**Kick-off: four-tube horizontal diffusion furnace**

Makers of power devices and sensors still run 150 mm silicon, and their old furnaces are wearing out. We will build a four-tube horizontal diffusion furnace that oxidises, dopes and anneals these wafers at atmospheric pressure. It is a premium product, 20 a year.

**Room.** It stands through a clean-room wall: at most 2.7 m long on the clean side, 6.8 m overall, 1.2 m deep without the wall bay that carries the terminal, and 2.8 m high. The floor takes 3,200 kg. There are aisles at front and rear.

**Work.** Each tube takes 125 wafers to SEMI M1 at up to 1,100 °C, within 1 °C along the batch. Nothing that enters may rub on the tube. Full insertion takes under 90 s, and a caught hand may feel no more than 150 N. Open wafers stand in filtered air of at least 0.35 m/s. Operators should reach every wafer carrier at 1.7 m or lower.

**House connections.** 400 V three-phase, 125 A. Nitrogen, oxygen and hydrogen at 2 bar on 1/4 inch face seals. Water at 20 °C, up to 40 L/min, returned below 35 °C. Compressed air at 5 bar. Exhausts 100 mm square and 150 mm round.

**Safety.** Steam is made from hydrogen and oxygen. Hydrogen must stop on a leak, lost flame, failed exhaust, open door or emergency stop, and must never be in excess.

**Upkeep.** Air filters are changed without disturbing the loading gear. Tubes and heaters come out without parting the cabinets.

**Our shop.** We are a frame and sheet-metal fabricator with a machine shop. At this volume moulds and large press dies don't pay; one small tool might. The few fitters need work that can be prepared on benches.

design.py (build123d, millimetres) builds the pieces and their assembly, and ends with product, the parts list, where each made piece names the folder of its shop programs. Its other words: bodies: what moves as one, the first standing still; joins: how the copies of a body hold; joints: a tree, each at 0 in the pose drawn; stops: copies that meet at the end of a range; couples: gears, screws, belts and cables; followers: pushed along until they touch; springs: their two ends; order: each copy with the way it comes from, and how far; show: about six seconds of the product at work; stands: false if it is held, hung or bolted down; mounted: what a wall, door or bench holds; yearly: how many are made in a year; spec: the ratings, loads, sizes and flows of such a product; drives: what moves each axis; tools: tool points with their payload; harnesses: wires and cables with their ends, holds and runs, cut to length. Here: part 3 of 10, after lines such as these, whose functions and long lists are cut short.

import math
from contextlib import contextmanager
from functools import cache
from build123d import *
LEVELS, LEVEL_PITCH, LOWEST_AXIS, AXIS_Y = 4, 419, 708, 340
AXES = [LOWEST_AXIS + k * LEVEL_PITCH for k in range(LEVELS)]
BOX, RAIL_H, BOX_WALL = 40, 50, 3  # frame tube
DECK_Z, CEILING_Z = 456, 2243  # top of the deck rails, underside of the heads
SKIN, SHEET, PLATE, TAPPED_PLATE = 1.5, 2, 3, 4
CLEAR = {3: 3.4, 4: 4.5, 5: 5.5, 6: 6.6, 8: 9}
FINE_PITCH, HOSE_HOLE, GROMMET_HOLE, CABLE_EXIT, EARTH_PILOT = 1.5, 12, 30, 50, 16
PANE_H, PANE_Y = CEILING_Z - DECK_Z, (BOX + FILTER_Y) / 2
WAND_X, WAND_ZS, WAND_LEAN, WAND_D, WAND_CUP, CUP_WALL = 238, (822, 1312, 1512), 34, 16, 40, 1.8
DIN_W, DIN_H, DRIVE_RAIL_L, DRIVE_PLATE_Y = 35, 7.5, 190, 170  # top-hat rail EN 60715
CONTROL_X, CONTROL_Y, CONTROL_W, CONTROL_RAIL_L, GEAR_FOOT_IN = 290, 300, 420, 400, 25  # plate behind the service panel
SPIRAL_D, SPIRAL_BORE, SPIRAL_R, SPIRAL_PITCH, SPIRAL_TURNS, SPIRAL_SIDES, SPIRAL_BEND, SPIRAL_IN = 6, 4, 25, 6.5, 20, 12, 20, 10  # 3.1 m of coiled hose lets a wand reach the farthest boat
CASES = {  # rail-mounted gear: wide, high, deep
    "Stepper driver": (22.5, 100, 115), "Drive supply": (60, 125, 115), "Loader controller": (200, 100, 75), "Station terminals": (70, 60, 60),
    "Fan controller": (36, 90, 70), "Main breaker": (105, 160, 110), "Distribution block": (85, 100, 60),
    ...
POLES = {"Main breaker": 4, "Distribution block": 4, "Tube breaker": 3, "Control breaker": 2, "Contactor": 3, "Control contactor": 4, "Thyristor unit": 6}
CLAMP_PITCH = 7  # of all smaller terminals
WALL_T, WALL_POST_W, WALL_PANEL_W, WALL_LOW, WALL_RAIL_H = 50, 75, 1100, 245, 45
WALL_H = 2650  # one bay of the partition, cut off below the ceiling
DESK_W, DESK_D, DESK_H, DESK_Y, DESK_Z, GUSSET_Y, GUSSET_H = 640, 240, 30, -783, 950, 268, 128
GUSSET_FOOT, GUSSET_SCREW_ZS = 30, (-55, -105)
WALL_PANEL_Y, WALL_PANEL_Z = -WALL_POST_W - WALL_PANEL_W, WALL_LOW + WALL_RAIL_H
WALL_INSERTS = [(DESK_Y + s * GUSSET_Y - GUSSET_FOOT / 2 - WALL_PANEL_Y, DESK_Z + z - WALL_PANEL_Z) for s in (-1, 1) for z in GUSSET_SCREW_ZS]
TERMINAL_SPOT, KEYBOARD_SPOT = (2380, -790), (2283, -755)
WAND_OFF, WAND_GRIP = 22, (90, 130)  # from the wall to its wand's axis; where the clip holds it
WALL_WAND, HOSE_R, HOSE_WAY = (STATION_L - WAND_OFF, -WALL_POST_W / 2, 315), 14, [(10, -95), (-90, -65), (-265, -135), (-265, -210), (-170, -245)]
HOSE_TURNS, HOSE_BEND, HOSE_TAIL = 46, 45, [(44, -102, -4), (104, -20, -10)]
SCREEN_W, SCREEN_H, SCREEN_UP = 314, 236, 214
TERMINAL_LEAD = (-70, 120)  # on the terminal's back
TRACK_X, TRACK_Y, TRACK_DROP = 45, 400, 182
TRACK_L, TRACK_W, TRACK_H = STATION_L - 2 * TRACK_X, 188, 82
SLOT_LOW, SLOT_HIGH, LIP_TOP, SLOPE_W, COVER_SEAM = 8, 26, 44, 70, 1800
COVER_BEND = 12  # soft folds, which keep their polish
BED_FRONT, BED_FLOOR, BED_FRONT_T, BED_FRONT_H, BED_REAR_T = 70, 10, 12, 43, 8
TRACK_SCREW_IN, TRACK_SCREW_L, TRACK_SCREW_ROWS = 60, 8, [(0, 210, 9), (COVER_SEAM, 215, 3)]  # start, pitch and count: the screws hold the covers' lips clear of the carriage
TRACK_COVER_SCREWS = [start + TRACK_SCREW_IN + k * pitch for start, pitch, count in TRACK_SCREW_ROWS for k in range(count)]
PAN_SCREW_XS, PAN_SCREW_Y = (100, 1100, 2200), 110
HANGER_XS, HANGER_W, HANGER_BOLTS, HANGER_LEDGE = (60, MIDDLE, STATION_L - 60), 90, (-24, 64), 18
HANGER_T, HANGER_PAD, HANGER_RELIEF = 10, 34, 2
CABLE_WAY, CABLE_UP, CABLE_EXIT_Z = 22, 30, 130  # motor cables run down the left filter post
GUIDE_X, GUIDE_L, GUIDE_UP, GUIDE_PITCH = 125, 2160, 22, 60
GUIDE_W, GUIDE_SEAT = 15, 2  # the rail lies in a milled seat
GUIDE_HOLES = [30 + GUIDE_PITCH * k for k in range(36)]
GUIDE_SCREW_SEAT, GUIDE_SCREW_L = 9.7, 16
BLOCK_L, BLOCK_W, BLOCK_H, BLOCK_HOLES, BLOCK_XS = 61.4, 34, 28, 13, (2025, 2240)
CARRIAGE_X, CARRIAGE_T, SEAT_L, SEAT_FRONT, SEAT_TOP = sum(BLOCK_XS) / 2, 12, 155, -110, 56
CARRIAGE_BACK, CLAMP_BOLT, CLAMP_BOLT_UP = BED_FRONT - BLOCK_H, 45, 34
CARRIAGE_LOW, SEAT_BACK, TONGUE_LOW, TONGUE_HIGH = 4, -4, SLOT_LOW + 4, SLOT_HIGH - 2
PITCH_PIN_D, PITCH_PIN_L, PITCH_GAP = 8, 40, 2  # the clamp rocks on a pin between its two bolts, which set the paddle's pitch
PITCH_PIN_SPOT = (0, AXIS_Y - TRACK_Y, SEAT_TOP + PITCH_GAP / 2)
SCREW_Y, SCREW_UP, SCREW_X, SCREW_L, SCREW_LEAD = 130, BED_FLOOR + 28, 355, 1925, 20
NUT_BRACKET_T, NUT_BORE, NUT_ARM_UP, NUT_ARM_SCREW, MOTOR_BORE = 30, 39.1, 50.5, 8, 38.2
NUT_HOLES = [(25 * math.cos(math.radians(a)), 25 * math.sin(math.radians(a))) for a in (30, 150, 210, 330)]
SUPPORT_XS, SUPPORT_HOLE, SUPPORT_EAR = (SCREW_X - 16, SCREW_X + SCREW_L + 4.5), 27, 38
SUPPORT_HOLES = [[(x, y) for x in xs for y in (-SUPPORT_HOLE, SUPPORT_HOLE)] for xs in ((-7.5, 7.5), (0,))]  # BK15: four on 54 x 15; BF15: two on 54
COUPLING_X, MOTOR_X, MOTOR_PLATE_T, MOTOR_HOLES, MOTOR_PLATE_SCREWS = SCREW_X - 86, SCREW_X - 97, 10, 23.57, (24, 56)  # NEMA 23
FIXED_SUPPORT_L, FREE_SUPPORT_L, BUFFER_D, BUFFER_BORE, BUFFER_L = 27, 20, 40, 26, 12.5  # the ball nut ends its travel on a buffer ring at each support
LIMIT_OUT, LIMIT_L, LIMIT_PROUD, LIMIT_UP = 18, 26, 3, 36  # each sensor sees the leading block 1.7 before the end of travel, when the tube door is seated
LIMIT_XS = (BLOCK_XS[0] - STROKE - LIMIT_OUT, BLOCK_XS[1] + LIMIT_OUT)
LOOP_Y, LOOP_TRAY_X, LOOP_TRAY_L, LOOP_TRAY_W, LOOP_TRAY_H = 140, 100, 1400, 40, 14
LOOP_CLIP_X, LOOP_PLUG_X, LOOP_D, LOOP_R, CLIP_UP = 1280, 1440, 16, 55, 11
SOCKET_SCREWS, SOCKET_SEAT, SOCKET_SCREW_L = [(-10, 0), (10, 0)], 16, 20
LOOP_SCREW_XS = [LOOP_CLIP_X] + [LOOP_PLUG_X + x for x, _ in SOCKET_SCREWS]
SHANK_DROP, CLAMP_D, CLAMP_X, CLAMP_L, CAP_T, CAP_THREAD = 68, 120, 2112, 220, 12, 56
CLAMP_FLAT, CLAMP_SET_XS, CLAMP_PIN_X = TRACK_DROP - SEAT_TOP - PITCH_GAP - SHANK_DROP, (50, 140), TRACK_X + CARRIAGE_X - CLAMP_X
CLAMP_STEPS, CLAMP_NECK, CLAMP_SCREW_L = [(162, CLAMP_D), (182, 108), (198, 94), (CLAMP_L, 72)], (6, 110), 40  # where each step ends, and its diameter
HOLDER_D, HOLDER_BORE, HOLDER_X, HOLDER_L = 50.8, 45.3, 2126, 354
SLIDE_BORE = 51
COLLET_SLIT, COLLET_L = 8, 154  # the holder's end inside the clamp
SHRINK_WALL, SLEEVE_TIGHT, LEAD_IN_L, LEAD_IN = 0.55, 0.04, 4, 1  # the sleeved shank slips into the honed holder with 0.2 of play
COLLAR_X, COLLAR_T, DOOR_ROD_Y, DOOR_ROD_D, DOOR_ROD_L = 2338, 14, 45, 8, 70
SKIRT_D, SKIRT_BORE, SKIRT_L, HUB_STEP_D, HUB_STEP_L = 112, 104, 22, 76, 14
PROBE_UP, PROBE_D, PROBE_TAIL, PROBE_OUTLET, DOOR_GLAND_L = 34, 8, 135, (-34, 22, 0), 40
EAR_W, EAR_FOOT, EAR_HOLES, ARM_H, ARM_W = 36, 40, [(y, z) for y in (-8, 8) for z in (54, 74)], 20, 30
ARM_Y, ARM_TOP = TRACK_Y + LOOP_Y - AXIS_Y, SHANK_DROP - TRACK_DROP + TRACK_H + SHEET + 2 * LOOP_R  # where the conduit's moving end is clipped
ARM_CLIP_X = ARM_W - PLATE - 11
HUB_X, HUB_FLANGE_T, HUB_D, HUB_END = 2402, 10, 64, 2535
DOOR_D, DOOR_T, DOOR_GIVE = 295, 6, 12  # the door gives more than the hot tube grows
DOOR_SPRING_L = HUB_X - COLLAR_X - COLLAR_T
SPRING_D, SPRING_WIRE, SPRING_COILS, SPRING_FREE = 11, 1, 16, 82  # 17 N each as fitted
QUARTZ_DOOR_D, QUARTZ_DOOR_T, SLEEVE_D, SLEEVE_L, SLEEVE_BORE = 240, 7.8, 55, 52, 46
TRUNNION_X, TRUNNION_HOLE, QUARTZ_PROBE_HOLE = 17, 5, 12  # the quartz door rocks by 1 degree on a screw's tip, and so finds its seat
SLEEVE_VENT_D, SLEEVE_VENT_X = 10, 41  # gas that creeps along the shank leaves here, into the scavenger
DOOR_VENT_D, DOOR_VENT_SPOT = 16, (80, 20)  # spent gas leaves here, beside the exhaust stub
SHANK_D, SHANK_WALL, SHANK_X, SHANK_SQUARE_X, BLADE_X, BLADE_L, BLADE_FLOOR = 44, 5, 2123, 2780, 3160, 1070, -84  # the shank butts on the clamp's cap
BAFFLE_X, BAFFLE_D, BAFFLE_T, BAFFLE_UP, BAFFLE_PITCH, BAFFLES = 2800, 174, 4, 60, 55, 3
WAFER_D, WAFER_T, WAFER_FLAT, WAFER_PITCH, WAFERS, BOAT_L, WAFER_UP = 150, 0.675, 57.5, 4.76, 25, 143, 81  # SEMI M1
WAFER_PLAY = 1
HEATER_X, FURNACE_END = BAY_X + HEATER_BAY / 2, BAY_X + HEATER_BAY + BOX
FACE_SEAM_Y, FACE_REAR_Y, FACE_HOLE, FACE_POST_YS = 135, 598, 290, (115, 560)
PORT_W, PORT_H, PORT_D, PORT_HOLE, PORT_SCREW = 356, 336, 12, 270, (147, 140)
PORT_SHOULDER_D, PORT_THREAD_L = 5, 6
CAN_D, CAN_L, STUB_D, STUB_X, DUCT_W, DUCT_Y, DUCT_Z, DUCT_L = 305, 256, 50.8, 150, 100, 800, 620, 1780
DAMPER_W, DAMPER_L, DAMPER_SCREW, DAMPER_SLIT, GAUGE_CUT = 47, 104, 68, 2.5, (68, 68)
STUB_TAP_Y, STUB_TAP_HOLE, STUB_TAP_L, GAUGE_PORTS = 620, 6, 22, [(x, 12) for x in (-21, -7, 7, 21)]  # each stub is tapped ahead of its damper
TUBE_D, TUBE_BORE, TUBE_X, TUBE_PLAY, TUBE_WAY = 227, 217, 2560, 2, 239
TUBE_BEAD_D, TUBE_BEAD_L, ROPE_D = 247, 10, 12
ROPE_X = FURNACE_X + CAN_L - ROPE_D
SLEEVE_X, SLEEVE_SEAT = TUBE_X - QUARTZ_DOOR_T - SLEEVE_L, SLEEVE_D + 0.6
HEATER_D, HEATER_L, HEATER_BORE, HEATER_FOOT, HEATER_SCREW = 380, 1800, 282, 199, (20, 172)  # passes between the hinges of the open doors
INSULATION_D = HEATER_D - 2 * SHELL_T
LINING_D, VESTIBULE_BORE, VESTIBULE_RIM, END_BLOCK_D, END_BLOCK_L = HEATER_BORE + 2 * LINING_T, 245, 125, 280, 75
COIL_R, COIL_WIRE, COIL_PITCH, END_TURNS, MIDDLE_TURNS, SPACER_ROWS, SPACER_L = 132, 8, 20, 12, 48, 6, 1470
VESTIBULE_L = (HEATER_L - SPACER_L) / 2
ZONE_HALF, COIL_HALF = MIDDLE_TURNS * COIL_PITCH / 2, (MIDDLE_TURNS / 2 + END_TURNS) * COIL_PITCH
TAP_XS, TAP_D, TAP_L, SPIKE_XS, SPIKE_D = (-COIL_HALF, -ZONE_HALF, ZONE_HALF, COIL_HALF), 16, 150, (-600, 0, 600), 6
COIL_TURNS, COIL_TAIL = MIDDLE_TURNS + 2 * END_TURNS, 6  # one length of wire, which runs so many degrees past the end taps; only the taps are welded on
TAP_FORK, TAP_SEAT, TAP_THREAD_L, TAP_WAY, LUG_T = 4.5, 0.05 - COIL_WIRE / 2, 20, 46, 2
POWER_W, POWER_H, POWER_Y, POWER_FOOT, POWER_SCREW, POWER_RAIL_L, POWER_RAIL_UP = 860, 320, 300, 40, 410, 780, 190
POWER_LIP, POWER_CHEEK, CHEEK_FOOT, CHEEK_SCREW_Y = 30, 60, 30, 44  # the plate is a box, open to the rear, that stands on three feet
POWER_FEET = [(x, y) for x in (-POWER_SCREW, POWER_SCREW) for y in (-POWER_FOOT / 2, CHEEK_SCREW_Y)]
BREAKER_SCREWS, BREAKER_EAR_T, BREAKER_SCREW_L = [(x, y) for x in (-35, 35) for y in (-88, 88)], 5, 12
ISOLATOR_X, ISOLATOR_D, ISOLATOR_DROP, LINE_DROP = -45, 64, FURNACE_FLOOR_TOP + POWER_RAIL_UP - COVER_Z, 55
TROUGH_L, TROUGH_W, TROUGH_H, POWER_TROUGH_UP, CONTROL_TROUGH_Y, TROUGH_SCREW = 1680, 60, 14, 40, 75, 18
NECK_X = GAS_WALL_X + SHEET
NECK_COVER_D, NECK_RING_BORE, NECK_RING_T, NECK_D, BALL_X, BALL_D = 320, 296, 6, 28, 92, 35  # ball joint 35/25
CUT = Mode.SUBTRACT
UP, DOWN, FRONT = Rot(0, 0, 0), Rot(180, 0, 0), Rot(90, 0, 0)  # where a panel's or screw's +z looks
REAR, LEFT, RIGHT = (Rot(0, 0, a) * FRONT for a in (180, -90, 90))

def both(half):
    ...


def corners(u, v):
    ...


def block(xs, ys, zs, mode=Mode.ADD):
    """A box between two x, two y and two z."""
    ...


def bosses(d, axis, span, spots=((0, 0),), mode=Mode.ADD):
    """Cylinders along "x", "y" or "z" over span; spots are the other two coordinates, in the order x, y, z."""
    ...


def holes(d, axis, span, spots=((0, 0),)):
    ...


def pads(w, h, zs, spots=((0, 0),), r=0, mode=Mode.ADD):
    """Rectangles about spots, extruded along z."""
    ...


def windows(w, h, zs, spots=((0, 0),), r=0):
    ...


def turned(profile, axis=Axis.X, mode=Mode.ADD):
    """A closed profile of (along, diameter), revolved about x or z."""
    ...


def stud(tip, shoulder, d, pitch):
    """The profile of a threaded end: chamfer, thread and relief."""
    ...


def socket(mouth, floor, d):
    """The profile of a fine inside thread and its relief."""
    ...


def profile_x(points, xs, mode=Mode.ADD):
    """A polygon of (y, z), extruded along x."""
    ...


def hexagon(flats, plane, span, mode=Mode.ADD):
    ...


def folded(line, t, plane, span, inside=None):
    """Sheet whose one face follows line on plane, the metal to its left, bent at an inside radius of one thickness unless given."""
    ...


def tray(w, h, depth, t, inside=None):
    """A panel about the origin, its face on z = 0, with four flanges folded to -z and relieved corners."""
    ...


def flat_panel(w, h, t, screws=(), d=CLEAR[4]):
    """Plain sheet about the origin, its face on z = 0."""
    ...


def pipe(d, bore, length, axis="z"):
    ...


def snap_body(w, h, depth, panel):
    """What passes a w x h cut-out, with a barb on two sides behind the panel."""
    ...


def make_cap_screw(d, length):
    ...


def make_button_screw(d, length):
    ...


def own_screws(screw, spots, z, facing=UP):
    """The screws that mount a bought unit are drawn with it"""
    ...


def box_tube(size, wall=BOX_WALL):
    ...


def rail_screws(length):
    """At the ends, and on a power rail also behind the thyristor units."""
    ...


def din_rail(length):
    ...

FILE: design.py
def make_din_case(name):
    """A case whose lips snap over the rail's flanges; z = 0 is the mounting plate."""
    w, h, d = CASES[name]
    shoulder, poles = 0.75 * d, POLES.get(name, int(w / CLAMP_PITCH))
    xs = [(k + 0.5) * w / poles - w / 2 for k in range(poles)]
    seams = [(x + w / poles / 2, 0) for x in xs[:-1]]
    with BuildPart() as case:
        pads(w, h, (2, shoulder))
        pads(w, 0.6 * h, (2, d))
        holes(0.5 * w / poles, "z", (shoulder - 2, shoulder), [(x, y) for x in xs for y in both(0.42 * h)])  # clamp screws
        if "terminals" in name:
            holes(0.5 * w / poles, "z", (d - 2, d), [(x, y) for x in xs for y in both(0.25 * h)])
        if "terminals" in name or "breaker" in name:
            windows(0.6, h, (d - 1, d), seams)
        if "breaker" in name:
            pads(0.8 * w, 8, (d - 1, d + 10), [(0, 6)])  # toggle
        elif "supply" in name:
            windows(3, 0.4 * h, (d - 2, d), seams)  # vents
        elif "terminals" not in name:
            windows(0.6 * w, 0.2 * h, (d - 1, d), [(0, 0.1 * h)], r=1)  # display or flag
        if "Thyristor" in name:
            windows(4, h, (12, 90), [(8 * k, 0) for k in range(-6, 7)])  # fins
        windows(w, DIN_W - 1.2, (2, DIN_H))
        windows(w, DIN_W + 0.1, (DIN_H - 1, DIN_H))
    return case.part


ISOLATOR_FACE = POWER_Y + SKIN + 4


def make_main_breaker():
    front, axis = CASES["Main breaker"][2], [(0, -ISOLATOR_DROP)]
    with BuildPart() as breaker:  # located by the rail and screwed to the plate; its rotary drive reaches out through the cover
        add(make_din_case("Main breaker"))
        pads(16, 20, (0, BREAKER_EAR_T), BREAKER_SCREWS, r=3)
        own_screws(make_button_screw(4, BREAKER_SCREW_L), BREAKER_SCREWS, BREAKER_EAR_T)
        pads(90, 90, (front, front + 40), r=4)
        bosses(40, "z", (front, POWER_Y), axis)
        bosses(ISOLATOR_D, "z", (POWER_Y - 10, ISOLATOR_FACE), axis)
        holes(12.1, "z", (front + 10, ISOLATOR_FACE), axis)
    return breaker.part


def make_isolator_handle():
    with BuildPart() as handle:
        bosses(12, "z", (CASES["Main breaker"][2] + 11 - ISOLATOR_FACE, 0))
        bosses(ISOLATOR_D - 10, "z", (0, 10))
        pads(16, ISOLATOR_D - 4, (10, 34), r=6)
        holes(8, "x", both(8), [(y, 22) for y in (-18, 0, 18)])  # padlocks
    return handle.part


def gear_plate(w, rail_l):
    """An upright plate with its face on y = 0 and a foot folded toward +y."""
    with BuildPart() as plate:
        folded([(0, POWER_H), (0, 0), (POWER_FOOT, 0)], SHEET, Plane.YZ, both(w / 2))
        holes(4, "y", (0, SHEET), [(x, POWER_RAIL_UP) for x in rail_screws(rail_l)])
        holes(CLEAR[5], "z", (0, SHEET), [(x, POWER_FOOT / 2) for x in both(w / 2 - GEAR_FOOT_IN)])
    return plate.part


def make_drive_rail():
    return din_rail(DRIVE_RAIL_L)


def make_power_rail():
    return din_rail(POWER_RAIL_L)


def make_control_rail():
    return din_rail(CONTROL_RAIL_L)


def make_drive_plate():
    return gear_plate(DRIVE_RAIL_L, DRIVE_RAIL_L)


def make_control_plate():
    return gear_plate(CONTROL_W, CONTROL_RAIL_L)


def make_power_plate():
    half, top, relief = POWER_W / 2, POWER_H - PLATE, 2.5 * PLATE
    threads = [(0, POWER_TROUGH_UP + TROUGH_SCREW), *((x, POWER_RAIL_UP) for x in rail_screws(POWER_RAIL_L)), *((ISOLATOR_X + u, POWER_RAIL_UP + v) for u, v in BREAKER_SCREWS)]
    with BuildPart() as plate:
        folded([(-POWER_FOOT, 0), (PLATE, 0), (PLATE, top), (POWER_LIP, top)], PLATE, Plane.YZ, both(half - relief))
        folded([(-half, POWER_CHEEK), (-half, 0), (half, 0), (half, POWER_CHEEK)], PLATE, Plane.XY, (relief, POWER_H - relief))
        for foot in ([(-half, 2 * relief), (-half, 0), (CHEEK_FOOT - half, 0)], [(half - CHEEK_FOOT, 0), (half, 0), (half, 2 * relief)]):
            folded(foot, PLATE, Plane.XZ, (-POWER_CHEEK, -POWER_CHEEK / 3))
        holes(4, "y", (0, PLATE), threads)
        holes(CLEAR[5], "z", (0, PLATE), POWER_FEET)
        with Locations((ISOLATOR_X, 0, POWER_RAIL_UP - LINE_DROP)):  # the feed reaches the main breaker's rear terminals
            block(both(55), (0, PLATE), both(22), CUT)
    return plate.part


# ---------------------------------------------------------------- partition and terminal
def make_wall_post():
    with BuildPart() as post:
        box_tube((WALL_T, WALL_POST_W, WALL_H), SHEET)
    return post.part


def make_wall_rail():
    with BuildPart() as rail:
        box_tube((WALL_T, WALL_PANEL_W, WALL_RAIL_H), SHEET)
    return rail.part


def make_wall_panel():
    with BuildPart() as panel:
        block((0, WALL_T), (0, WALL_PANEL_W), (0, WALL_H - WALL_PANEL_Z))
        holes(5, "x", (0, 15), WALL_INSERTS)
        holes(HOSE_HOLE, "x", (0, WALL_T), [(TERMINAL_SPOT[1] - TERMINAL_LEAD[0] - WALL_PANEL_Y, DESK_Z + TERMINAL_LEAD[1] - WALL_PANEL_Z)])
    return panel.part


def make_terminal_shelf():
    with BuildPart() as shelf:
        tray(DESK_D, DESK_W, DESK_H, SHEET)
    return shelf.part


def make_shelf_gusset():
    reach, low = DESK_D - 10, -SHEET - GUSSET_H
    with BuildPart() as gusset:
        folded([(0, -GUSSET_FOOT), (0, 0), (-reach, 0)], PLATE, Plane.XY, (low, -SHEET))
        with BuildSketch(Plane.XZ):
            Polygon((-reach, low), (-20, low), (-reach, -DESK_H), align=None)
        extrude(amount=PLATE, mode=CUT)
        block((-10, 0), (-GUSSET_FOOT, 0), (-DESK_H - 2, 0), CUT)
        holes(CLEAR[5], "x", (-PLATE, 0), [(-GUSSET_FOOT / 2, z) for z in GUSSET_SCREW_ZS])
    return gusset.part


def make_terminal():
    with BuildPart() as monitor:
        pads(350, 290, (-30, 0), [(0, 205)], r=8)
        windows(SCREEN_W + 3, SCREEN_H + 3, (-2, 0), [(0, SCREEN_UP)])
        block(both(35), (10, 150), (-45, -30))
        block(both(100), (0, 10), (-55, 25))
    return monitor.part


def make_terminal_screen():
    with BuildPart() as screen:
        pads(SCREEN_W, SCREEN_H, (-2, -1), [(0, SCREEN_UP)])
    return screen.part


def make_keyboard():
    with BuildPart() as keyboard:
        pads(140, 450, (0, 16), r=6)
        pads(15, 15, (16, 23), [(19 * (i - 2.5), 19 * (j - 10.5)) for i in range(6) for j in range(22)])
    return keyboard.part


def make_wand_clip():
    with BuildPart() as clip:
        block((-3, WAND_OFF), both(12), WAND_GRIP)
        block((WAND_OFF - 3, WAND_OFF), both(20), WAND_GRIP)
        holes(WAND_D, "z", WAND_GRIP)
    return clip.part


def curve_between(before, after):
    """Spots on a smooth way from the end of one row of spots to the start of the next."""
    curve = Edge.make_spline([before[-1], after[0]], [before[-1] - before[-2], after[1] - after[0]])
    return [curve @ (k / SPIRAL_SIDES) for k in range(1, SPIRAL_SIDES)]

def make_wand_hose():
    """From the house's vacuum beyond the wall, through the open turns of the coil on the floor, up to the wand."""
    top, r, steps = WALL_WAND[2] - HOSE_R, HOSE_R - SPIRAL_D / 2 - 0.3, SPIRAL_SIDES * HOSE_TURNS
    with BuildLine() as lie:
        FilletPolyline(*HOSE_WAY, radius=HOSE_BEND)
    way = lie.wire()
    turns = [way @ (k / steps) + Vector(0, 0, -r).rotate(Axis((0, 0, 0), way % (k / steps)), 180 - 360 * k / SPIRAL_SIDES) for k in range(steps + 1)]
    tail, lead = [Vector(p) for p in HOSE_TAIL[::-1]], [Vector(0, 0, top - k * SPIRAL_IN) for k in (4, 2)]
    with BuildPart() as hose:
        with BuildLine():
            Polyline(*[*tail, *curve_between(tail, turns), *turns, *curve_between(turns, lead), *lead][::-1])
        with BuildSketch(Plane(lead[1])):  # the turns are six-sided, only the end in the wand is round
            RegularPolygon(SPIRAL_D / 2 - 0.1, 6)
            RegularPolygon(SPIRAL_BORE / 2 - 0.1, 3, mode=CUT)
        sweep(transition=Transition.RIGHT)
        add(Pos(0, 0, top - 3 * SPIRAL_IN) * pipe(SPIRAL_D, SPIRAL_BORE, 4 * SPIRAL_IN))
    return hose.part


# ---------------------------------------------------------------- loader track
BED_REAR, BED_TOP = TRACK_W - BED_REAR_T, TRACK_H - SKIN
COVER_SCREW_Y = TRACK_W - BED_REAR_T / 2
TRACK_SCREW_SPOTS = [(x, COVER_SCREW_Y) for x in TRACK_COVER_SCREWS]
BED_LIP, BED_INNER = BED_FRONT - GUIDE_SEAT, BED_FRONT + BED_FRONT_T
BED_SECTION = [(BED_LIP, SKIN), (TRACK_W, SKIN), (TRACK_W, BED_TOP), (BED_REAR, BED_TOP), (BED_REAR, BED_FLOOR), (BED_INNER, BED_FLOOR), (BED_INNER, BED_FRONT_H), (BED_LIP, BED_FRONT_H)]
GUIDE_SEAT_ZS = (GUIDE_UP - GUIDE_W / 2, GUIDE_UP + GUIDE_W / 2 + 0.1)
MOTOR_WELL, MOTOR_WELL_SPOT, MOTOR_WELL_Z, MOTOR_WELL_R = (96, 64), (MOTOR_X - 42, SCREW_Y), BED_FLOOR - 1.5, 6
SUPPORT_SCREWS = [(x + u, SCREW_Y + v) for x, spots in zip(SUPPORT_XS, SUPPORT_HOLES) for u, v in spots]


def make_track_hanger():
    back, low, high = HANGER_T + HANGER_RELIEF, HANGER_BOLTS[0] - 14, HANGER_BOLTS[1] + 14
    with BuildPart() as hanger:
        block(both(HANGER_W / 2), (0, HANGER_T), (low, high))
        block(both(HANGER_W / 2), (-HANGER_LEDGE, 0), (-HANGER_T, 0))
        block(both(HANGER_PAD / 2), (0, back), (low, high))  # bears on the post between the filter trims
        holes(CLEAR[8], "y", (0, back), [(0, z) for z in HANGER_BOLTS])
        holes(CABLE_WAY, "y", (0, back), [(0, CABLE_UP)])
    return hanger.part


def make_track_bed():
    with BuildPart() as bed:
        profile_x(BED_SECTION, (0, TRACK_L))
        block((0, TRACK_L), (BED_LIP, BED_FRONT), GUIDE_SEAT_ZS, CUT)
        windows(*MOTOR_WELL, (MOTOR_WELL_Z, BED_FLOOR), [MOTOR_WELL_SPOT], r=MOTOR_WELL_R)
        holes(4, "y", (BED_LIP, BED_INNER), [(GUIDE_X + x, GUIDE_UP) for x in GUIDE_HOLES])
        holes(8, "y", (BED_LIP, BED_INNER), [(x, LIMIT_UP) for x in LIMIT_XS])
        holes(6, "z", (SKIN, BED_FLOOR), SUPPORT_SCREWS)
        holes(4, "z", (SKIN, BED_FLOOR), [(x, PAN_SCREW_Y) for x in PAN_SCREW_XS])
        holes(4, "z", (BED_TOP - 10, BED_TOP), TRACK_SCREW_SPOTS)
        holes(CLEAR[5], "y", (BED_REAR, TRACK_W), [(MOTOR_X + MOTOR_PLATE_T / 2, z) for z in MOTOR_PLATE_SCREWS])
        holes(CLEAR[8], "y", (BED_REAR, TRACK_W), [(x - TRACK_X, HANGER_BOLTS[1]) for x in HANGER_XS])
        holes(CABLE_WAY, "y", (BED_REAR, TRACK_W), [(HANGER_XS[0] - TRACK_X, CABLE_UP)])
    return bed.part


def make_track_pan():
    with BuildPart() as pan:
        folded([(0, SLOT_LOW), (0, 0), (TRACK_W, 0)], SKIN, Plane.YZ, (0, TRACK_L))
        holes(CLEAR[4], "z", (0, SKIN), [(x, PAN_SCREW_Y) for x in PAN_SCREW_XS])
    return pan.part


def track_cover(start, end):
    folded([(TRACK_W + 2, TRACK_H), (SLOPE_W, TRACK_H), (0, LIP_TOP), (0, SLOT_HIGH)], SKIN, Plane.YZ, (0, end - start), COVER_BEND)
    holes(CLEAR[4], "z", (BED_TOP, TRACK_H), [(x - start, COVER_SCREW_Y) for x in TRACK_COVER_SCREWS if start < x < end])


def make_long_track_cover():
    with BuildPart() as cover:
        track_cover(0, COVER_SEAM - 2)
        holes(6, "z", (BED_TOP, TRACK_H), [(x, LOOP_Y) for x in LOOP_SCREW_XS])
    return cover.part


def make_short_track_cover():
    with BuildPart() as cover:
        track_cover(COVER_SEAM, TRACK_L)
    return cover.part


def make_track_screw():
    with BuildPart() as row:  # the screws of a track's covers are drawn as one set
        own_screws(make_button_screw(4, TRACK_SCREW_L), TRACK_SCREW_SPOTS, 0)
    return row.part


def make_loop_tray():
    half = LOOP_TRAY_W / 2
    with BuildPart() as trough:
        folded([(-half, LOOP_TRAY_H), (-half, 0), (half, 0), (half, LOOP_TRAY_H)], SHEET, Plane.YZ, (0, LOOP_TRAY_L))
        holes(4, "z", (0, SHEET), [(x - LOOP_TRAY_X, 0) for x in LOOP_SCREW_XS])
    return trough.part


def make_conduit_clip():
    with BuildPart() as clip:
        pads(20, 2 * CLIP_UP, (0, 2 * CLIP_UP))
        fillet(clip.edges().filter_by(Axis.X).group_by(Axis.Z)[-1], 9)
        holes(LOOP_D, "x", both(10), [(0, CLIP_UP)])
        bosses(4, "z", (-6, 0))
    return clip.part


def make_probe_socket():
    with BuildPart() as jack:
        pads(36, 24, (0, 22), r=2)
        holes(8, "z", (SOCKET_SEAT, 22), SOCKET_SCREWS)
        own_screws(make_cap_screw(4, SOCKET_SCREW_L), SOCKET_SCREWS, SOCKET_SEAT)
    return jack.part


def guide_section(play):
    half = [(7.5 + play, -play), (7.5 + play, 6.75), (5.5 + play, 8.7), (5.5 + play, 10.2), (7.5 + play, 12), (7.5 + play, 15 + play)]
    return half + [(-y, z) for y, z in half[::-1]]


def make_guide_rail():
    with BuildPart() as rail:  # a cap screw M4 stands in every hole; the screws are drawn with the rail
        profile_x(guide_section(0), (0, GUIDE_L))
        holes(7.5, "z", (GUIDE_SCREW_SEAT, GUIDE_W), [(x, 0) for x in GUIDE_HOLES])
        with Locations(*[(x, 0, GUIDE_SCREW_SEAT) for x in GUIDE_HOLES]):
            add(make_cap_screw(4, GUIDE_SCREW_L))
    return rail.part


def make_guide_block():
    with BuildPart() as runner:
        pads(39.4, BLOCK_W, (4.3, BLOCK_H))
        pads(BLOCK_L, BLOCK_W - 1, (4.3, BLOCK_H - 1))
        bosses(5, "x", (BLOCK_L / 2, BLOCK_L / 2 + 5), [(0, BLOCK_H - 7)])  # grease nipple
        profile_x(guide_section(0.1), both(BLOCK_L / 2), CUT)
        holes(4, "z", (BLOCK_H - 5, BLOCK_H), corners(BLOCK_HOLES, BLOCK_HOLES))
    with BuildPart() as pair:  # a rail's two blocks are drawn as one
        with Locations(*[(x, 0) for x in BLOCK_XS]):
            add(runner.part)
    return pair.part


def make_buffer():
    return pipe(BUFFER_D, BUFFER_BORE, BUFFER_L, "x")


def make_limit_sensor():
    behind_wall = LIMIT_L - LIMIT_PROUD - BED_FRONT_T
    with BuildPart() as sensor:
        bosses(8, "z", (0, LIMIT_L))
        hexagon(13, Plane.XY, (behind_wall - 4, behind_wall))  # lock nut
    return sensor.part


def make_carriage():
    front, reach, clamp_y = CARRIAGE_BACK - CARRIAGE_T, BLOCK_XS[1] - CARRIAGE_X, AXIS_Y - TRACK_Y
    bolts = [(x, clamp_y) for x in both(CLAMP_BOLT)]
    with BuildPart() as carriage:
        with BuildSketch(Plane.XY.offset(TONGUE_LOW)) as tongue:  # passes through the covers' slot
            with Locations((0, CARRIAGE_BACK)):
                Rectangle(SEAT_L, CARRIAGE_BACK - SEAT_FRONT, align=(Align.CENTER, Align.MAX))
                Rectangle(2 * reach + 50, CARRIAGE_T, align=(Align.CENTER, Align.MAX))
            fillet([v for v in tongue.vertices() if abs(v.Y - front) < 0.01 and abs(v.X) < reach], 11)
        extrude(amount=TONGUE_HIGH - TONGUE_LOW)
        block(both(SEAT_L / 2), (SEAT_FRONT, SEAT_BACK), (TONGUE_LOW, SEAT_TOP))
        block(both(reach + 25), (front, CARRIAGE_BACK), (CARRIAGE_LOW, SEAT_TOP))
        holes(CLEAR[4], "y", (front, CARRIAGE_BACK), [(x + u, GUIDE_UP + v) for x in both(reach) for u, v in corners(BLOCK_HOLES, BLOCK_HOLES)])
        holes(CLEAR[5], "y", (front, CARRIAGE_BACK), [(reach + x, NUT_ARM_UP) for x in both(NUT_ARM_SCREW)])
        holes(CLEAR[8], "z", (0, SEAT_TOP), bolts)
        holes(15, "z", (0, CLAMP_BOLT_UP), bolts)
        with BuildSketch(Plane(PITCH_PIN_SPOT)):  # blind groove for the pin
            SlotCenterToCenter(PITCH_PIN_L, PITCH_PIN_D, rotation=90)
            split(bisect_by=Plane.YZ)
        revolve(axis=Axis(PITCH_PIN_SPOT, (0, 1, 0)), mode=CUT)
    return carriage.part


def make_pitch_pin():
    return pipe(PITCH_PIN_D, 0, PITCH_PIN_L)


def make_nut_bracket():
    arm_y, arm_z, span = CARRIAGE_BACK - SCREW_Y, NUT_ARM_UP - SCREW_UP, both(NUT_BRACKET_T / 2)
    with BuildPart() as bracket:
        profile_x([(-32, -25), (32, -25), (32, 25), (-32, 25), (arm_y, arm_z + 5.5), (arm_y, arm_z - 5.5), (-32, arm_z - 5.5)], span)
        fillet(bracket.edges().filter_by(Axis.X).filter_by_position(Axis.Y, -33, 33), 7)
        holes(NUT_BORE, "x", span)
        holes(5, "x", (span[0], span[0] + 15), NUT_HOLES)
        holes(5, "y", (arm_y, arm_y + 14), [(x, arm_z) for x in both(NUT_ARM_SCREW)])
    return bracket.part


def make_ball_screw():
    with BuildPart() as screw:
        turned([(-60, 0), (-60, 12), (-40, 12), (-40, 15), (0, 15), (0, 20), (SCREW_L, 20), (SCREW_L, 15), (SCREW_L + 13, 15), (SCREW_L + 13, 0)])
    return screw.part


def make_ball_nut():
    screw = make_cap_screw(5, 20)
    with BuildPart() as nut:
        turned([(-10, 20.1), (-10, 62), (0, 62), (0, 39), (37, 39), (37, 20.1)])
        block((-10, 37), both(31), both(23), Mode.INTERSECT)
        with Locations(Pos(-10, 0) * LEFT):
            own_screws(screw, NUT_HOLES, 0)
    return nut.part


def screw_support(length, bore, spots):
    with BuildPart() as housing:
        block(both(length / 2), both(35), (-28, SUPPORT_EAR - 28))
        block(both(length / 2), both(20), (-28, 20))
        holes(bore, "x", both(length / 2))
        own_screws(make_cap_screw(6, 45), spots, SUPPORT_EAR - 28)
    return housing.part


def make_fixed_support():
    return screw_support(FIXED_SUPPORT_L, 24.1, SUPPORT_HOLES[0])


def make_fixed_bearing():
    with BuildPart() as rings:  # inner rings, spacers and lock nut
        bosses(24, "x", (0, 36))
        hexagon(24, Plane.YZ, (0, 6))
        holes(15, "x", (0, 36))
    return rings.part


def make_free_support():
    return screw_support(FREE_SUPPORT_L, 32.06, SUPPORT_HOLES[1])


def make_free_bearing():
    return pipe(32, 15, 9, "x")


def make_coupling():
    with BuildPart() as coupling:  # hub, bellows, sprung ball detent, hub
        turned([(0, 8), (0, 32), (11, 32), (11, 26), (19, 26), (19, 35), (29, 35), (29, 32), (40, 32), (40, 12), (13, 12), (13, 8)])
    return coupling.part


def make_motor_plate():
    span, rear = (0, MOTOR_PLATE_T), BED_REAR - SCREW_Y
    with BuildPart() as plate:
        block(span, (-30, rear), (BED_FLOOR - SCREW_UP, 30))
        holes(MOTOR_BORE, "x", span)
        holes(4, "x", span, corners(MOTOR_HOLES, MOTOR_HOLES))
        holes(5, "y", (rear - 16, rear), [(MOTOR_PLATE_T / 2, z - SCREW_UP) for z in MOTOR_PLATE_SCREWS])
    return plate.part


def make_loader_motor():
    with BuildPart() as case:
        pads(56.4, 56.4, (-76, 0), r=4)
        windows(12, 12, (-76, -5), corners(MOTOR_HOLES + 1.2, MOTOR_HOLES + 1.2), r=4)
        bosses(38.1, "z", (0, 1.6))
        own_screws(make_cap_screw(4, 12), corners(MOTOR_HOLES, MOTOR_HOLES), -5, DOWN)
        holes(8.2, "z", (-4, 1.6))
    return case.part


def make_motor_shaft():
    with BuildPart() as shaft:
        bosses(8, "z", (-3.8, 21))
    return shaft.part


# ---------------------------------------------------------------- loader head (about the paddle shank's axis)
PROBE_SPOT = (0, SHANK_DROP + PROBE_UP)
CLAMP_TAIL = [(0, CLAMP_NECK[1]), CLAMP_NECK, (CLAMP_NECK[0], CLAMP_D - 3), (CLAMP_NECK[0] + 1.5, CLAMP_D)]
CLAMP_NOSE = [spot for (x, d), (_, less) in zip(CLAMP_STEPS, [*CLAMP_STEPS[1:], (CLAMP_L, SLIDE_BORE)]) for spot in ((x - 1.5, d), (x, d - 3), (x, less))]
CLAMP_SOCKET = socket(0, HOLDER_X - CLAMP_X, CAP_THREAD)
COLLAR_L = COLLAR_T + SKIRT_L
COLLAR_OUTSIDE = [(0, CLAMP_D - 3), (1.5, CLAMP_D), (COLLAR_T - 1.5, CLAMP_D), (COLLAR_T, CLAMP_D - 3), (COLLAR_T, SKIRT_D), (COLLAR_L - 1, SKIRT_D), (COLLAR_L, SKIRT_D - 2)]
COLLAR_INSIDE = [(COLLAR_L, SKIRT_BORE), (COLLAR_T, SKIRT_BORE), (COLLAR_T, SLIDE_BORE), (0, SLIDE_BORE)]
CAP_OUTSIDE, CAP_STUD = [(-CAP_T, CLAMP_D - 8), (4 - CAP_T, CLAMP_D), (0, CLAMP_D)], stud(11, 0, CAP_THREAD, FINE_PITCH)
HUB_NOSE, HUB_TAIL, HUB_FLANGE_D = DOOR_GIVE - DOOR_SPRING_L, HUB_END - HUB_X, CLAMP_D - 5
HOLDER_MOUTH = [(HOLDER_L, HOLDER_BORE + 2 * LEAD_IN), (HOLDER_L - LEAD_IN_L, HOLDER_BORE)]


def make_paddle_clamp():
    with BuildPart() as clamp:
        turned([*CLAMP_TAIL, *CLAMP_NOSE, (CLAMP_SOCKET[-1][0], SLIDE_BORE), *CLAMP_SOCKET[::-1]])
        block((0, CLAMP_L), both(CLAMP_D / 2), (-CLAMP_D / 2, -CLAMP_FLAT), CUT)
        holes(8, "z", (-CLAMP_FLAT, 22 - CLAMP_FLAT), [(CLAMP_PIN_X + x, 0) for x in both(CLAMP_BOLT)])
        holes(8, "z", (0, CLAMP_D / 2), [(x, 0) for x in CLAMP_SET_XS])
        holes(PITCH_PIN_D, "y", both(CLAMP_D / 2), [(CLAMP_PIN_X, -CLAMP_FLAT - PITCH_GAP / 2)])
    return clamp.part


def make_clamp_cap():
    with BuildPart() as cap:
        turned([(-CAP_T, 0), *CAP_OUTSIDE, *CAP_STUD[::-1], (CAP_STUD[0][0], 0)])
        block((-CAP_T, 0), both(CLAMP_D / 2), (-CLAMP_D / 2, -CLAMP_FLAT), CUT)
    return cap.part


def make_holder_tube():
    with BuildPart() as holder:  # the clamp's two screws close its slit end on the paddle's sleeve
        add(pipe(HOLDER_D, HOLDER_BORE, HOLDER_L, "x"))
        turned([*HOLDER_MOUTH, (HOLDER_L - LEAD_IN_L, 0), (HOLDER_L, 0)], mode=CUT)
        with BuildSketch(Plane.XZ):
            SlotOverall(2 * COLLET_L, COLLET_SLIT)
        extrude(amount=HOLDER_D, both=True, mode=CUT)
    return holder.part


def make_shank_sleeve():
    d, bore = SHANK_D + 2 * SHRINK_WALL, SHANK_D - SLEEVE_TIGHT
    with BuildPart() as sleeve:  # shrunk onto the ground shank with heat; it beds the ceramic in the steel
        turned([(0, bore), (0, d - SHRINK_WALL), (LEAD_IN_L, d), (HOLDER_L, d), (HOLDER_L, bore)])
    return sleeve.part


def make_spring_collar():
    with BuildPart() as collar:  # its skirt shrouds the door's springs
        turned(COLLAR_OUTSIDE + COLLAR_INSIDE)
        holes(DOOR_ROD_D + 0.2, "x", (0, COLLAR_T), [(y, 0) for y in both(DOOR_ROD_Y)])
        holes(6, "z", (-CLAMP_D / 2, 0), [(COLLAR_T / 2, 0)])
    return collar.part


def make_probe_bracket():
    span, end = (-PLATE, 0), ARM_Y + CLIP_UP + 3
    with BuildPart() as bracket:  # its ear carries the door probe, and its arm tows the conduit over its tray
        block(span, both(EAR_W / 2), (EAR_FOOT, PROBE_SPOT[1] + EAR_W / 2))
        fillet(bracket.edges().filter_by(Axis.X), 5)
        block(span, (0, end), (ARM_TOP - ARM_H, ARM_TOP - 3 * PLATE))
        folded([(ARM_W - PLATE, ARM_TOP), (-PLATE, ARM_TOP), (-PLATE, ARM_TOP - ARM_H)], PLATE, Plane.XZ, (-end, -EAR_W))
        holes(12, "x", span, [PROBE_SPOT])
        holes(CLEAR[6], "x", span, EAR_HOLES)
        holes(4, "z", (ARM_TOP - PLATE, ARM_TOP), [(ARM_CLIP_X, ARM_Y)])
    return bracket.part


def make_door_rod():
    with BuildPart() as rod:
        turned([(-9, 0), (-9, 6), (0, 6), (0, DOOR_ROD_D), (DOOR_ROD_L, DOOR_ROD_D), (DOOR_ROD_L, 13), (DOOR_ROD_L + 5.5, 13), (DOOR_ROD_L + 5.5, 0)], Axis.Z)
        hexagon(4, Plane.XY, (DOOR_ROD_L + 2, DOOR_ROD_L + 5.5), CUT)
    return rod.part


def make_door_spring():
    return pipe(SPRING_D, SPRING_D - 2 * SPRING_WIRE, DOOR_SPRING_L)


def make_door_hub():
    with BuildPart() as hub:
        bosses(HUB_D, "x", (HUB_NOSE, HUB_TAIL))
        bosses(HUB_STEP_D, "x", (-HUB_STEP_L, 0))
        bosses(HUB_FLANGE_D, "x", (0, HUB_FLANGE_T))
        holes(SLIDE_BORE, "x", (HUB_NOSE, HUB_TAIL))  # honed and PTFE coated, it slides on the hard-chromed holder with 6 N
        holes(6, "x", (0, HUB_FLANGE_T), [(y, 0) for y in both(DOOR_ROD_Y)])
        holes(SLEEVE_SEAT, "x", (SLEEVE_X - HUB_X, HUB_TAIL))  # the quartz sleeve floats here and bears on the shoulder
        holes(4, "y", (-HUB_D, 0), [(SLEEVE_X + TRUNNION_X - HUB_X, 0)])
    return hub.part


def door_disc(d, t, bore, probe_hole):
    with BuildPart() as disc:
        bosses(d, "x", (0, t))
        holes(bore, "x", (0, t), [(0, -SHANK_DROP)])
        holes(probe_hole, "x", (0, t), [(0, PROBE_UP)])
    return disc.part


def make_scavenger_door():
    return door_disc(DOOR_D, DOOR_T, HUB_D + 0.2, 12)


def make_quartz_door():
    with BuildPart() as door:
        add(door_disc(QUARTZ_DOOR_D, QUARTZ_DOOR_T, SLEEVE_BORE, QUARTZ_PROBE_HOLE))
        holes(DOOR_VENT_D, "x", (0, QUARTZ_DOOR_T), [DOOR_VENT_SPOT])
    return door.part


def make_quartz_sleeve():
    with BuildPart() as sleeve:
        add(pipe(SLEEVE_D, SLEEVE_BORE, SLEEVE_L, "x"))
        holes(SLEEVE_VENT_D, "y", both(SLEEVE_D), [(SLEEVE_VENT_X, 0)])
        holes(TRUNNION_HOLE, "y", (-SLEEVE_D, 0), [(TRUNNION_X, 0)])
    return sleeve.part


def make_door_probe():
    x, y, _ = PROBE_OUTLET
    with BuildPart() as probe:  # its lead leaves by the side of the tee
        turned([(-PROBE_TAIL, 0), (-PROBE_TAIL, 11), (2 - PROBE_TAIL, 14), (0, 14), (0, 12), (18, 12), (18, PROBE_D), (850, PROBE_D), (850, 0)])
        for start, end, flats in ((-128, -114, 19), (-111, -104, 17), (-78, -64, 19), (-12, 0, 21)):  # cap, union and gland nuts
            hexagon(flats, Plane.YZ, (start, end))
        bosses(19, "x", (x - 12, x + 12))
        bosses(11, "y", (0, y), [(x, 0)])
    return probe.part


def make_door_gland():
    with BuildPart() as gland:  # the probe slides through it as the door gives
        turned([(-DOOR_GLAND_L, 0), (-DOOR_GLAND_L, 14), (0, 14), (0, 12), (DOOR_T, 12), (DOOR_T, 0)])
        hexagon(24, Plane.YZ, (-8, 0))
        bosses(24, "x", (-17, -12))
        hexagon(21, Plane.YZ, (6 - DOOR_GLAND_L, -21))
        holes(PROBE_D + 0.6, "x", (-DOOR_GLAND_L, DOOR_T))
    return gland.part


def make_heat_baffle():
    span, half = (0, (BAFFLES - 1) * BAFFLE_PITCH + BAFFLE_T), SHANK_D / 2 + 0.5
    with BuildPart() as baffle:  # rides on the shank's square and shades the door from the hot zone
        block(span, both(half + BAFFLE_T), (4 - SHANK_D / 2, SHANK_D / 2 + BAFFLE_T))
        with GridLocations(BAFFLE_PITCH, 1, BAFFLES, 1, align=Align.MIN):
            bosses(BAFFLE_D, "x", (0, BAFFLE_T), [(0, BAFFLE_UP)])
        block(span, both(half), (-BAFFLE_D, SHANK_D / 2), CUT)
        holes(PROBE_D + 4, "x", span, [PROBE_SPOT])
    return baffle.part


def make_paddle():
    floor, root = BLADE_FLOOR + SHANK_DROP, BLADE_X - SHANK_X
    outer = [(-58, floor + 22), (-35, floor - 5), (35, floor - 5), (58, floor + 22), (54, floor + 25), (-54, floor + 25)]
    with BuildPart() as paddle:
        profile_x(outer, (root, root + BLADE_L))
        profile_x([(-54, floor + 25), (-33, floor), (33, floor), (54, floor + 25)], (root + 25, root + BLADE_L), CUT)
        bosses(SHANK_D, "x", (0, SHANK_SQUARE_X - SHANK_X))
        chamfer(paddle.edges().sort_by(Axis.X)[0], 2 * LEAD_IN)
        with BuildSketch(Plane.YZ.offset(SHANK_SQUARE_X - SHANK_X)):
            RectangleRounded(SHANK_D, SHANK_D, 8)
        extrude(amount=BLADE_X + 25 - SHANK_SQUARE_X)
        holes(SHANK_D - 2 * SHANK_WALL, "x", (0, root))
    return paddle.part


WAFER_XS = [(k - (WAFERS - 1) / 2) * WAFER_PITCH for k in range(WAFERS)]


def make_wafer_boat():
    side = [(32, 0), (46, 17), (56, 28), (74, 48), (81, WAFER_UP - 9), (81, WAFER_UP + 6)]
    with BuildPart() as boat:  # slots as in a SEMI E1 cassette for 150 mm wafers, so that a lot is moved over in one lift
        profile_x([*side, *[(-y, z) for y, z in side[::-1]]], both(BOAT_L / 2))
        holes(WAFER_D - 6, "x", both(BOAT_L / 2), [(0, WAFER_UP)])
        block(both(BOAT_L / 2 - 10), both(WAFER_D), (25, WAFER_UP - 6), CUT)
        with Locations(*[(x, 0, WAFER_UP + WAFER_PLAY) for x in WAFER_XS]):
            Cylinder(WAFER_D / 2 + WAFER_PLAY, 1.5, rotation=(0, 90, 0), mode=CUT)
        windows(BOAT_L - 20, 30, (0, 20), r=4)
    return boat.part


def make_wafer_lot():
    flat = math.sqrt(WAFER_D**2 - WAFER_FLAT**2) / 2
    with BuildPart() as lot:
        with Locations(*[(x, 0, 0) for x in WAFER_XS]):
            Cylinder(WAFER_D / 2, WAFER_T, rotation=(0, 90, 0))
        block(both(BOAT_L / 2), both(WAFER_D / 2), (flat, WAFER_D), CUT)
    return lot.part


# ---------------------------------------------------------------- scavengers (about the tube's axis)
STUB_START = CAN_D / 2 - 6
STUB_L = DUCT_Y - DUCT_W / 2 + 4 - AXIS_Y - STUB_START
DUCT_FACE, PROBE_WAY = DUCT_Y - DUCT_W / 2 - AXIS_Y, (TRACK_Y + LOOP_Y - AXIS_Y, TRACK_H + 6 - TRACK_DROP)


def make_scavenger_face():
    with BuildPart() as face:
        block((-SHEET, 0), (FACE_SEAM_Y + 1 - AXIS_Y, FACE_REAR_Y - AXIS_Y), both(LEVEL_PITCH / 2 - 1))
        holes(FACE_HOLE, "x", (-SHEET, 0))
        holes(4, "x", (-SHEET, 0), corners(*PORT_SCREW))
        holes(HOSE_HOLE, "x", (-SHEET, 0), [PROBE_WAY])
    return face.part


def make_scavenger_surround():
    low, high = AXES[0] - LEVEL_PITCH / 2 - 1 - DECK_Z, AXES[-1] + LEVEL_PITCH / 2 + 1 - DECK_Z
    with BuildPart() as surround:
        block((-SHEET, 0), (BOX + 1, FACE_REAR_Y), (1, PANE_H - 1))
        block((-SHEET, 0), (FACE_SEAM_Y - 1, FACE_REAR_Y), (low, high), CUT)
    return surround.part


def make_door_plate():
    with BuildPart() as plate:
        tray(PORT_W, PORT_H, PORT_D, SKIN)
        holes(PORT_HOLE, "z", (-SKIN, 0))
        with BuildSketch():
            with Locations(*corners(*PORT_SCREW)):
                SlotOverall(30, CLEAR[PORT_SHOULDER_D], rotation=90)
        extrude(amount=-SKIN, mode=CUT)
    return plate.part


def make_plate_screw():
    with BuildPart() as four:  # a port plate's screws are drawn as one set
        own_screws(make_button_screw(PORT_SHOULDER_D, PORT_D), corners(*PORT_SCREW), 0)
        bosses(4, "z", (-PORT_D - PORT_THREAD_L, 0), corners(*PORT_SCREW))
    return four.part


def make_scavenger_can():
    with BuildPart() as can:
        add(pipe(CAN_D, CAN_D - 2 * SKIN, CAN_L, "x"))
        holes(STUB_D + 0.2, "y", (0, CAN_D), [(STUB_X, 0)])
    return can.part


def make_scavenger_back():
    return pipe(CAN_D, TUBE_WAY, SHEET, "x")


def make_exhaust_stub():
    slit = DUCT_FACE - STUB_START
    with BuildPart() as stub:
        add(pipe(STUB_D, STUB_D - 2 * SKIN, STUB_L, "y"))
        block(both(STUB_D), (slit - DAMPER_SLIT, slit), (0, STUB_D), CUT)
        holes(STUB_TAP_HOLE, "x", (-STUB_D, 0), [(STUB_TAP_Y - AXIS_Y - STUB_START, 0)])
    return stub.part


def make_damper():
    with BuildPart() as blade:  # slides down the duct's face into the stub; set half open
        with BuildSketch():
            with Locations((0, DAMPER_L / 2)):
                SlotOverall(DAMPER_L, DAMPER_W, rotation=90)
            with Locations((0, DAMPER_SCREW)):
                SlotOverall(50, CLEAR[5], rotation=90, mode=CUT)
        extrude(amount=SHEET)
    return blade.part


def make_exhaust_duct():
    with BuildPart() as duct:
        box_tube((DUCT_W, DUCT_W, DUCT_L), TAPPED_PLATE)
        holes(STUB_D + 0.2, "y", (0, TAPPED_PLATE), [(DUCT_W / 2, z - DUCT_Z) for z in AXES])
        holes(5, "y", (0, TAPPED_PLATE), [(DUCT_W / 2, z + DAMPER_SCREW - DUCT_Z) for z in AXES])
    return duct.part


def make_pressure_tap():
    with BuildPart() as fitting:
        bosses(STUB_TAP_HOLE - 0.1, "z", (-SKIN, 0))
        bosses(9, "z", (0, STUB_TAP_L))
        hexagon(14, Plane.XY, (STUB_TAP_L - 12, STUB_TAP_L))
        turned([(-SKIN, 0), (-SKIN, 4), (8, 4), (8, 6), (STUB_TAP_L, 6), (STUB_TAP_L, 0)], Axis.Z, CUT)
    return fitting.part

def make_exhaust_gauge():
    with BuildPart() as gauge:  # a stub draws 65 Pa at 50 m3/h; the contact opens when any falls under 30
        pads(76, 76, (0, 10), r=4)
        windows(8, 40, (9, 10), GAUGE_PORTS)  # bar displays
        snap_body(*GAUGE_CUT, 50, SHEET)
        holes(6, "z", (-50, -40), GAUGE_PORTS)
    return gauge.part


def make_duct_cap():
    return flat_panel(DUCT_W, DUCT_W, SHEET)


# ---------------------------------------------------------------- process tube (from its mouth)
def make_process_tube():
    ball, neck, bead = NECK_X + BALL_X - TUBE_X, FURNACE_END - 5 - TUBE_X, ROPE_X - TUBE_X
    cone, bore = neck - 75, NECK_D - 8
    with BuildPart() as tube:
        turned([(0, 0), (0, TUBE_D), (cone, TUBE_D), (neck, NECK_D), (ball, NECK_D), (ball, 0)])
        bosses(TUBE_BEAD_D, "x", (bead - TUBE_BEAD_L, bead))  # locates the mouth, so that the tube grows toward its torch
        with Locations((ball, 0, 0)):
            Sphere(BALL_D / 2, rotation=(0, 90, 0))
        turned([(0, 0), (0, TUBE_BORE), (cone - 3, TUBE_BORE), (neck - 3, bore), (ball + 12, bore), (ball + 12, BALL_D), (ball + BALL_D, BALL_D), (ball + BALL_D, 0)], mode=CUT)
    return tube.part


def make_tube_collar():
    with BuildPart() as collar:  # pads the tube's bead on the scavenger's back and closes the gap there
        add(pipe(TUBE_D + 2 * ROPE_D, TUBE_D - 0.4, ROPE_D, "x"))
        fillet(collar.edges().filter_by(GeomType.CIRCLE), 2)
    return collar.part


# ---------------------------------------------------------------- heater (about its middle; taps to +y)
def winding_at(spacer):
    """The wire's middle where it passes so many spacers."""
    return Vector(COIL_R, 0, spacer * COIL_PITCH / SPACER_ROWS).rotate(Axis.Z, spacer * 360 / SPACER_ROWS)


def make_heater_coil():
    with BuildPart() as coil:
        with BuildLine() as winding:
            span = ThreePointArc(winding_at(0), winding_at(0.5), winding_at(1))
            for k in (*range(2, SPACER_ROWS * COIL_TURNS + 1), SPACER_ROWS * (COIL_TURNS + COIL_TAIL / 180)):
                span = TangentArc(span @ 1, winding_at(k), tangent=span % 1)
        with BuildSketch(Plane(winding.line @ 0, x_dir=(1, 0, 0), z_dir=winding.line % 0)):
            RegularPolygon(COIL_WIRE / 2, 10, rotation=90)
        sweep()
    return coil.part


def spacer_comb():
    outer, root, gap = HEATER_BORE / 2 - 0.1, COIL_R - COIL_WIRE / 2 - 0.2, COIL_WIRE + 0.5
    with BuildPart() as comb:  # lies toward -z from the heater's axis
        pads(2 * COIL_HALF, 10, (-outer, 10 - COIL_R))
        windows(gap, 10, (-outer, -root), [((k + 0.5) * COIL_PITCH - COIL_HALF, 0) for k in range(COIL_TURNS)])
    return comb.part


def make_spacer_set():
    comb, shares = spacer_comb(), [(row + 0.25) / SPACER_ROWS for row in range(SPACER_ROWS)]
    with BuildPart() as spacers:  # a heater's spacers are drawn as one piece
        with Locations(*[Pos((share - 0.5) * COIL_PITCH, 0) * Rot(360 * share + 90, 0, 0) for share in shares]):
            add(comb)
    return spacers.part


def make_heater_tap():
    with BuildPart() as tap:  # four times the wire's section, so that the lug stays cool
        bosses(TAP_D, "y", (-TAP_FORK, TAP_L))
        block(both(COIL_WIRE / 2), (-TAP_FORK, TAP_SEAT), both(TAP_D), CUT)
        holes(COIL_WIRE, "z", both(TAP_D), [(0, TAP_SEAT)])  # the wire lies in this saddle for its weld
        holes(8, "y", (TAP_L - TAP_THREAD_L, TAP_L))
    return tap.part


def fibre_sleeve(d, bore, length):
    with BuildPart() as sleeve:
        bosses(d, "x", both(length / 2))
        holes(bore, "x", both(length / 2))
        holes(TAP_D, "y", (0, d), [(x, 0) for x in TAP_XS])
        holes(SPIKE_D + 1, "y", (-d, 0), [(x, 0) for x in SPIKE_XS])
    return sleeve.part


def make_heater_lining():
    return fibre_sleeve(LINING_D, HEATER_BORE, SPACER_L)  # alumina fibre, which bears the wire's heat


def make_heater_insulation():
    return fibre_sleeve(INSULATION_D, LINING_D, HEATER_L - 2 * VESTIBULE_RIM)


VESTIBULE_D = INSULATION_D - 1


def make_vestibule():
    with BuildPart() as vestibule:
        bosses(VESTIBULE_D, "x", (0, VESTIBULE_RIM))
        bosses(LINING_D, "x", (0, VESTIBULE_L))
        holes(VESTIBULE_BORE, "x", (0, VESTIBULE_L))
        holes(END_BLOCK_D, "x", (0, END_BLOCK_L))
    return vestibule.part
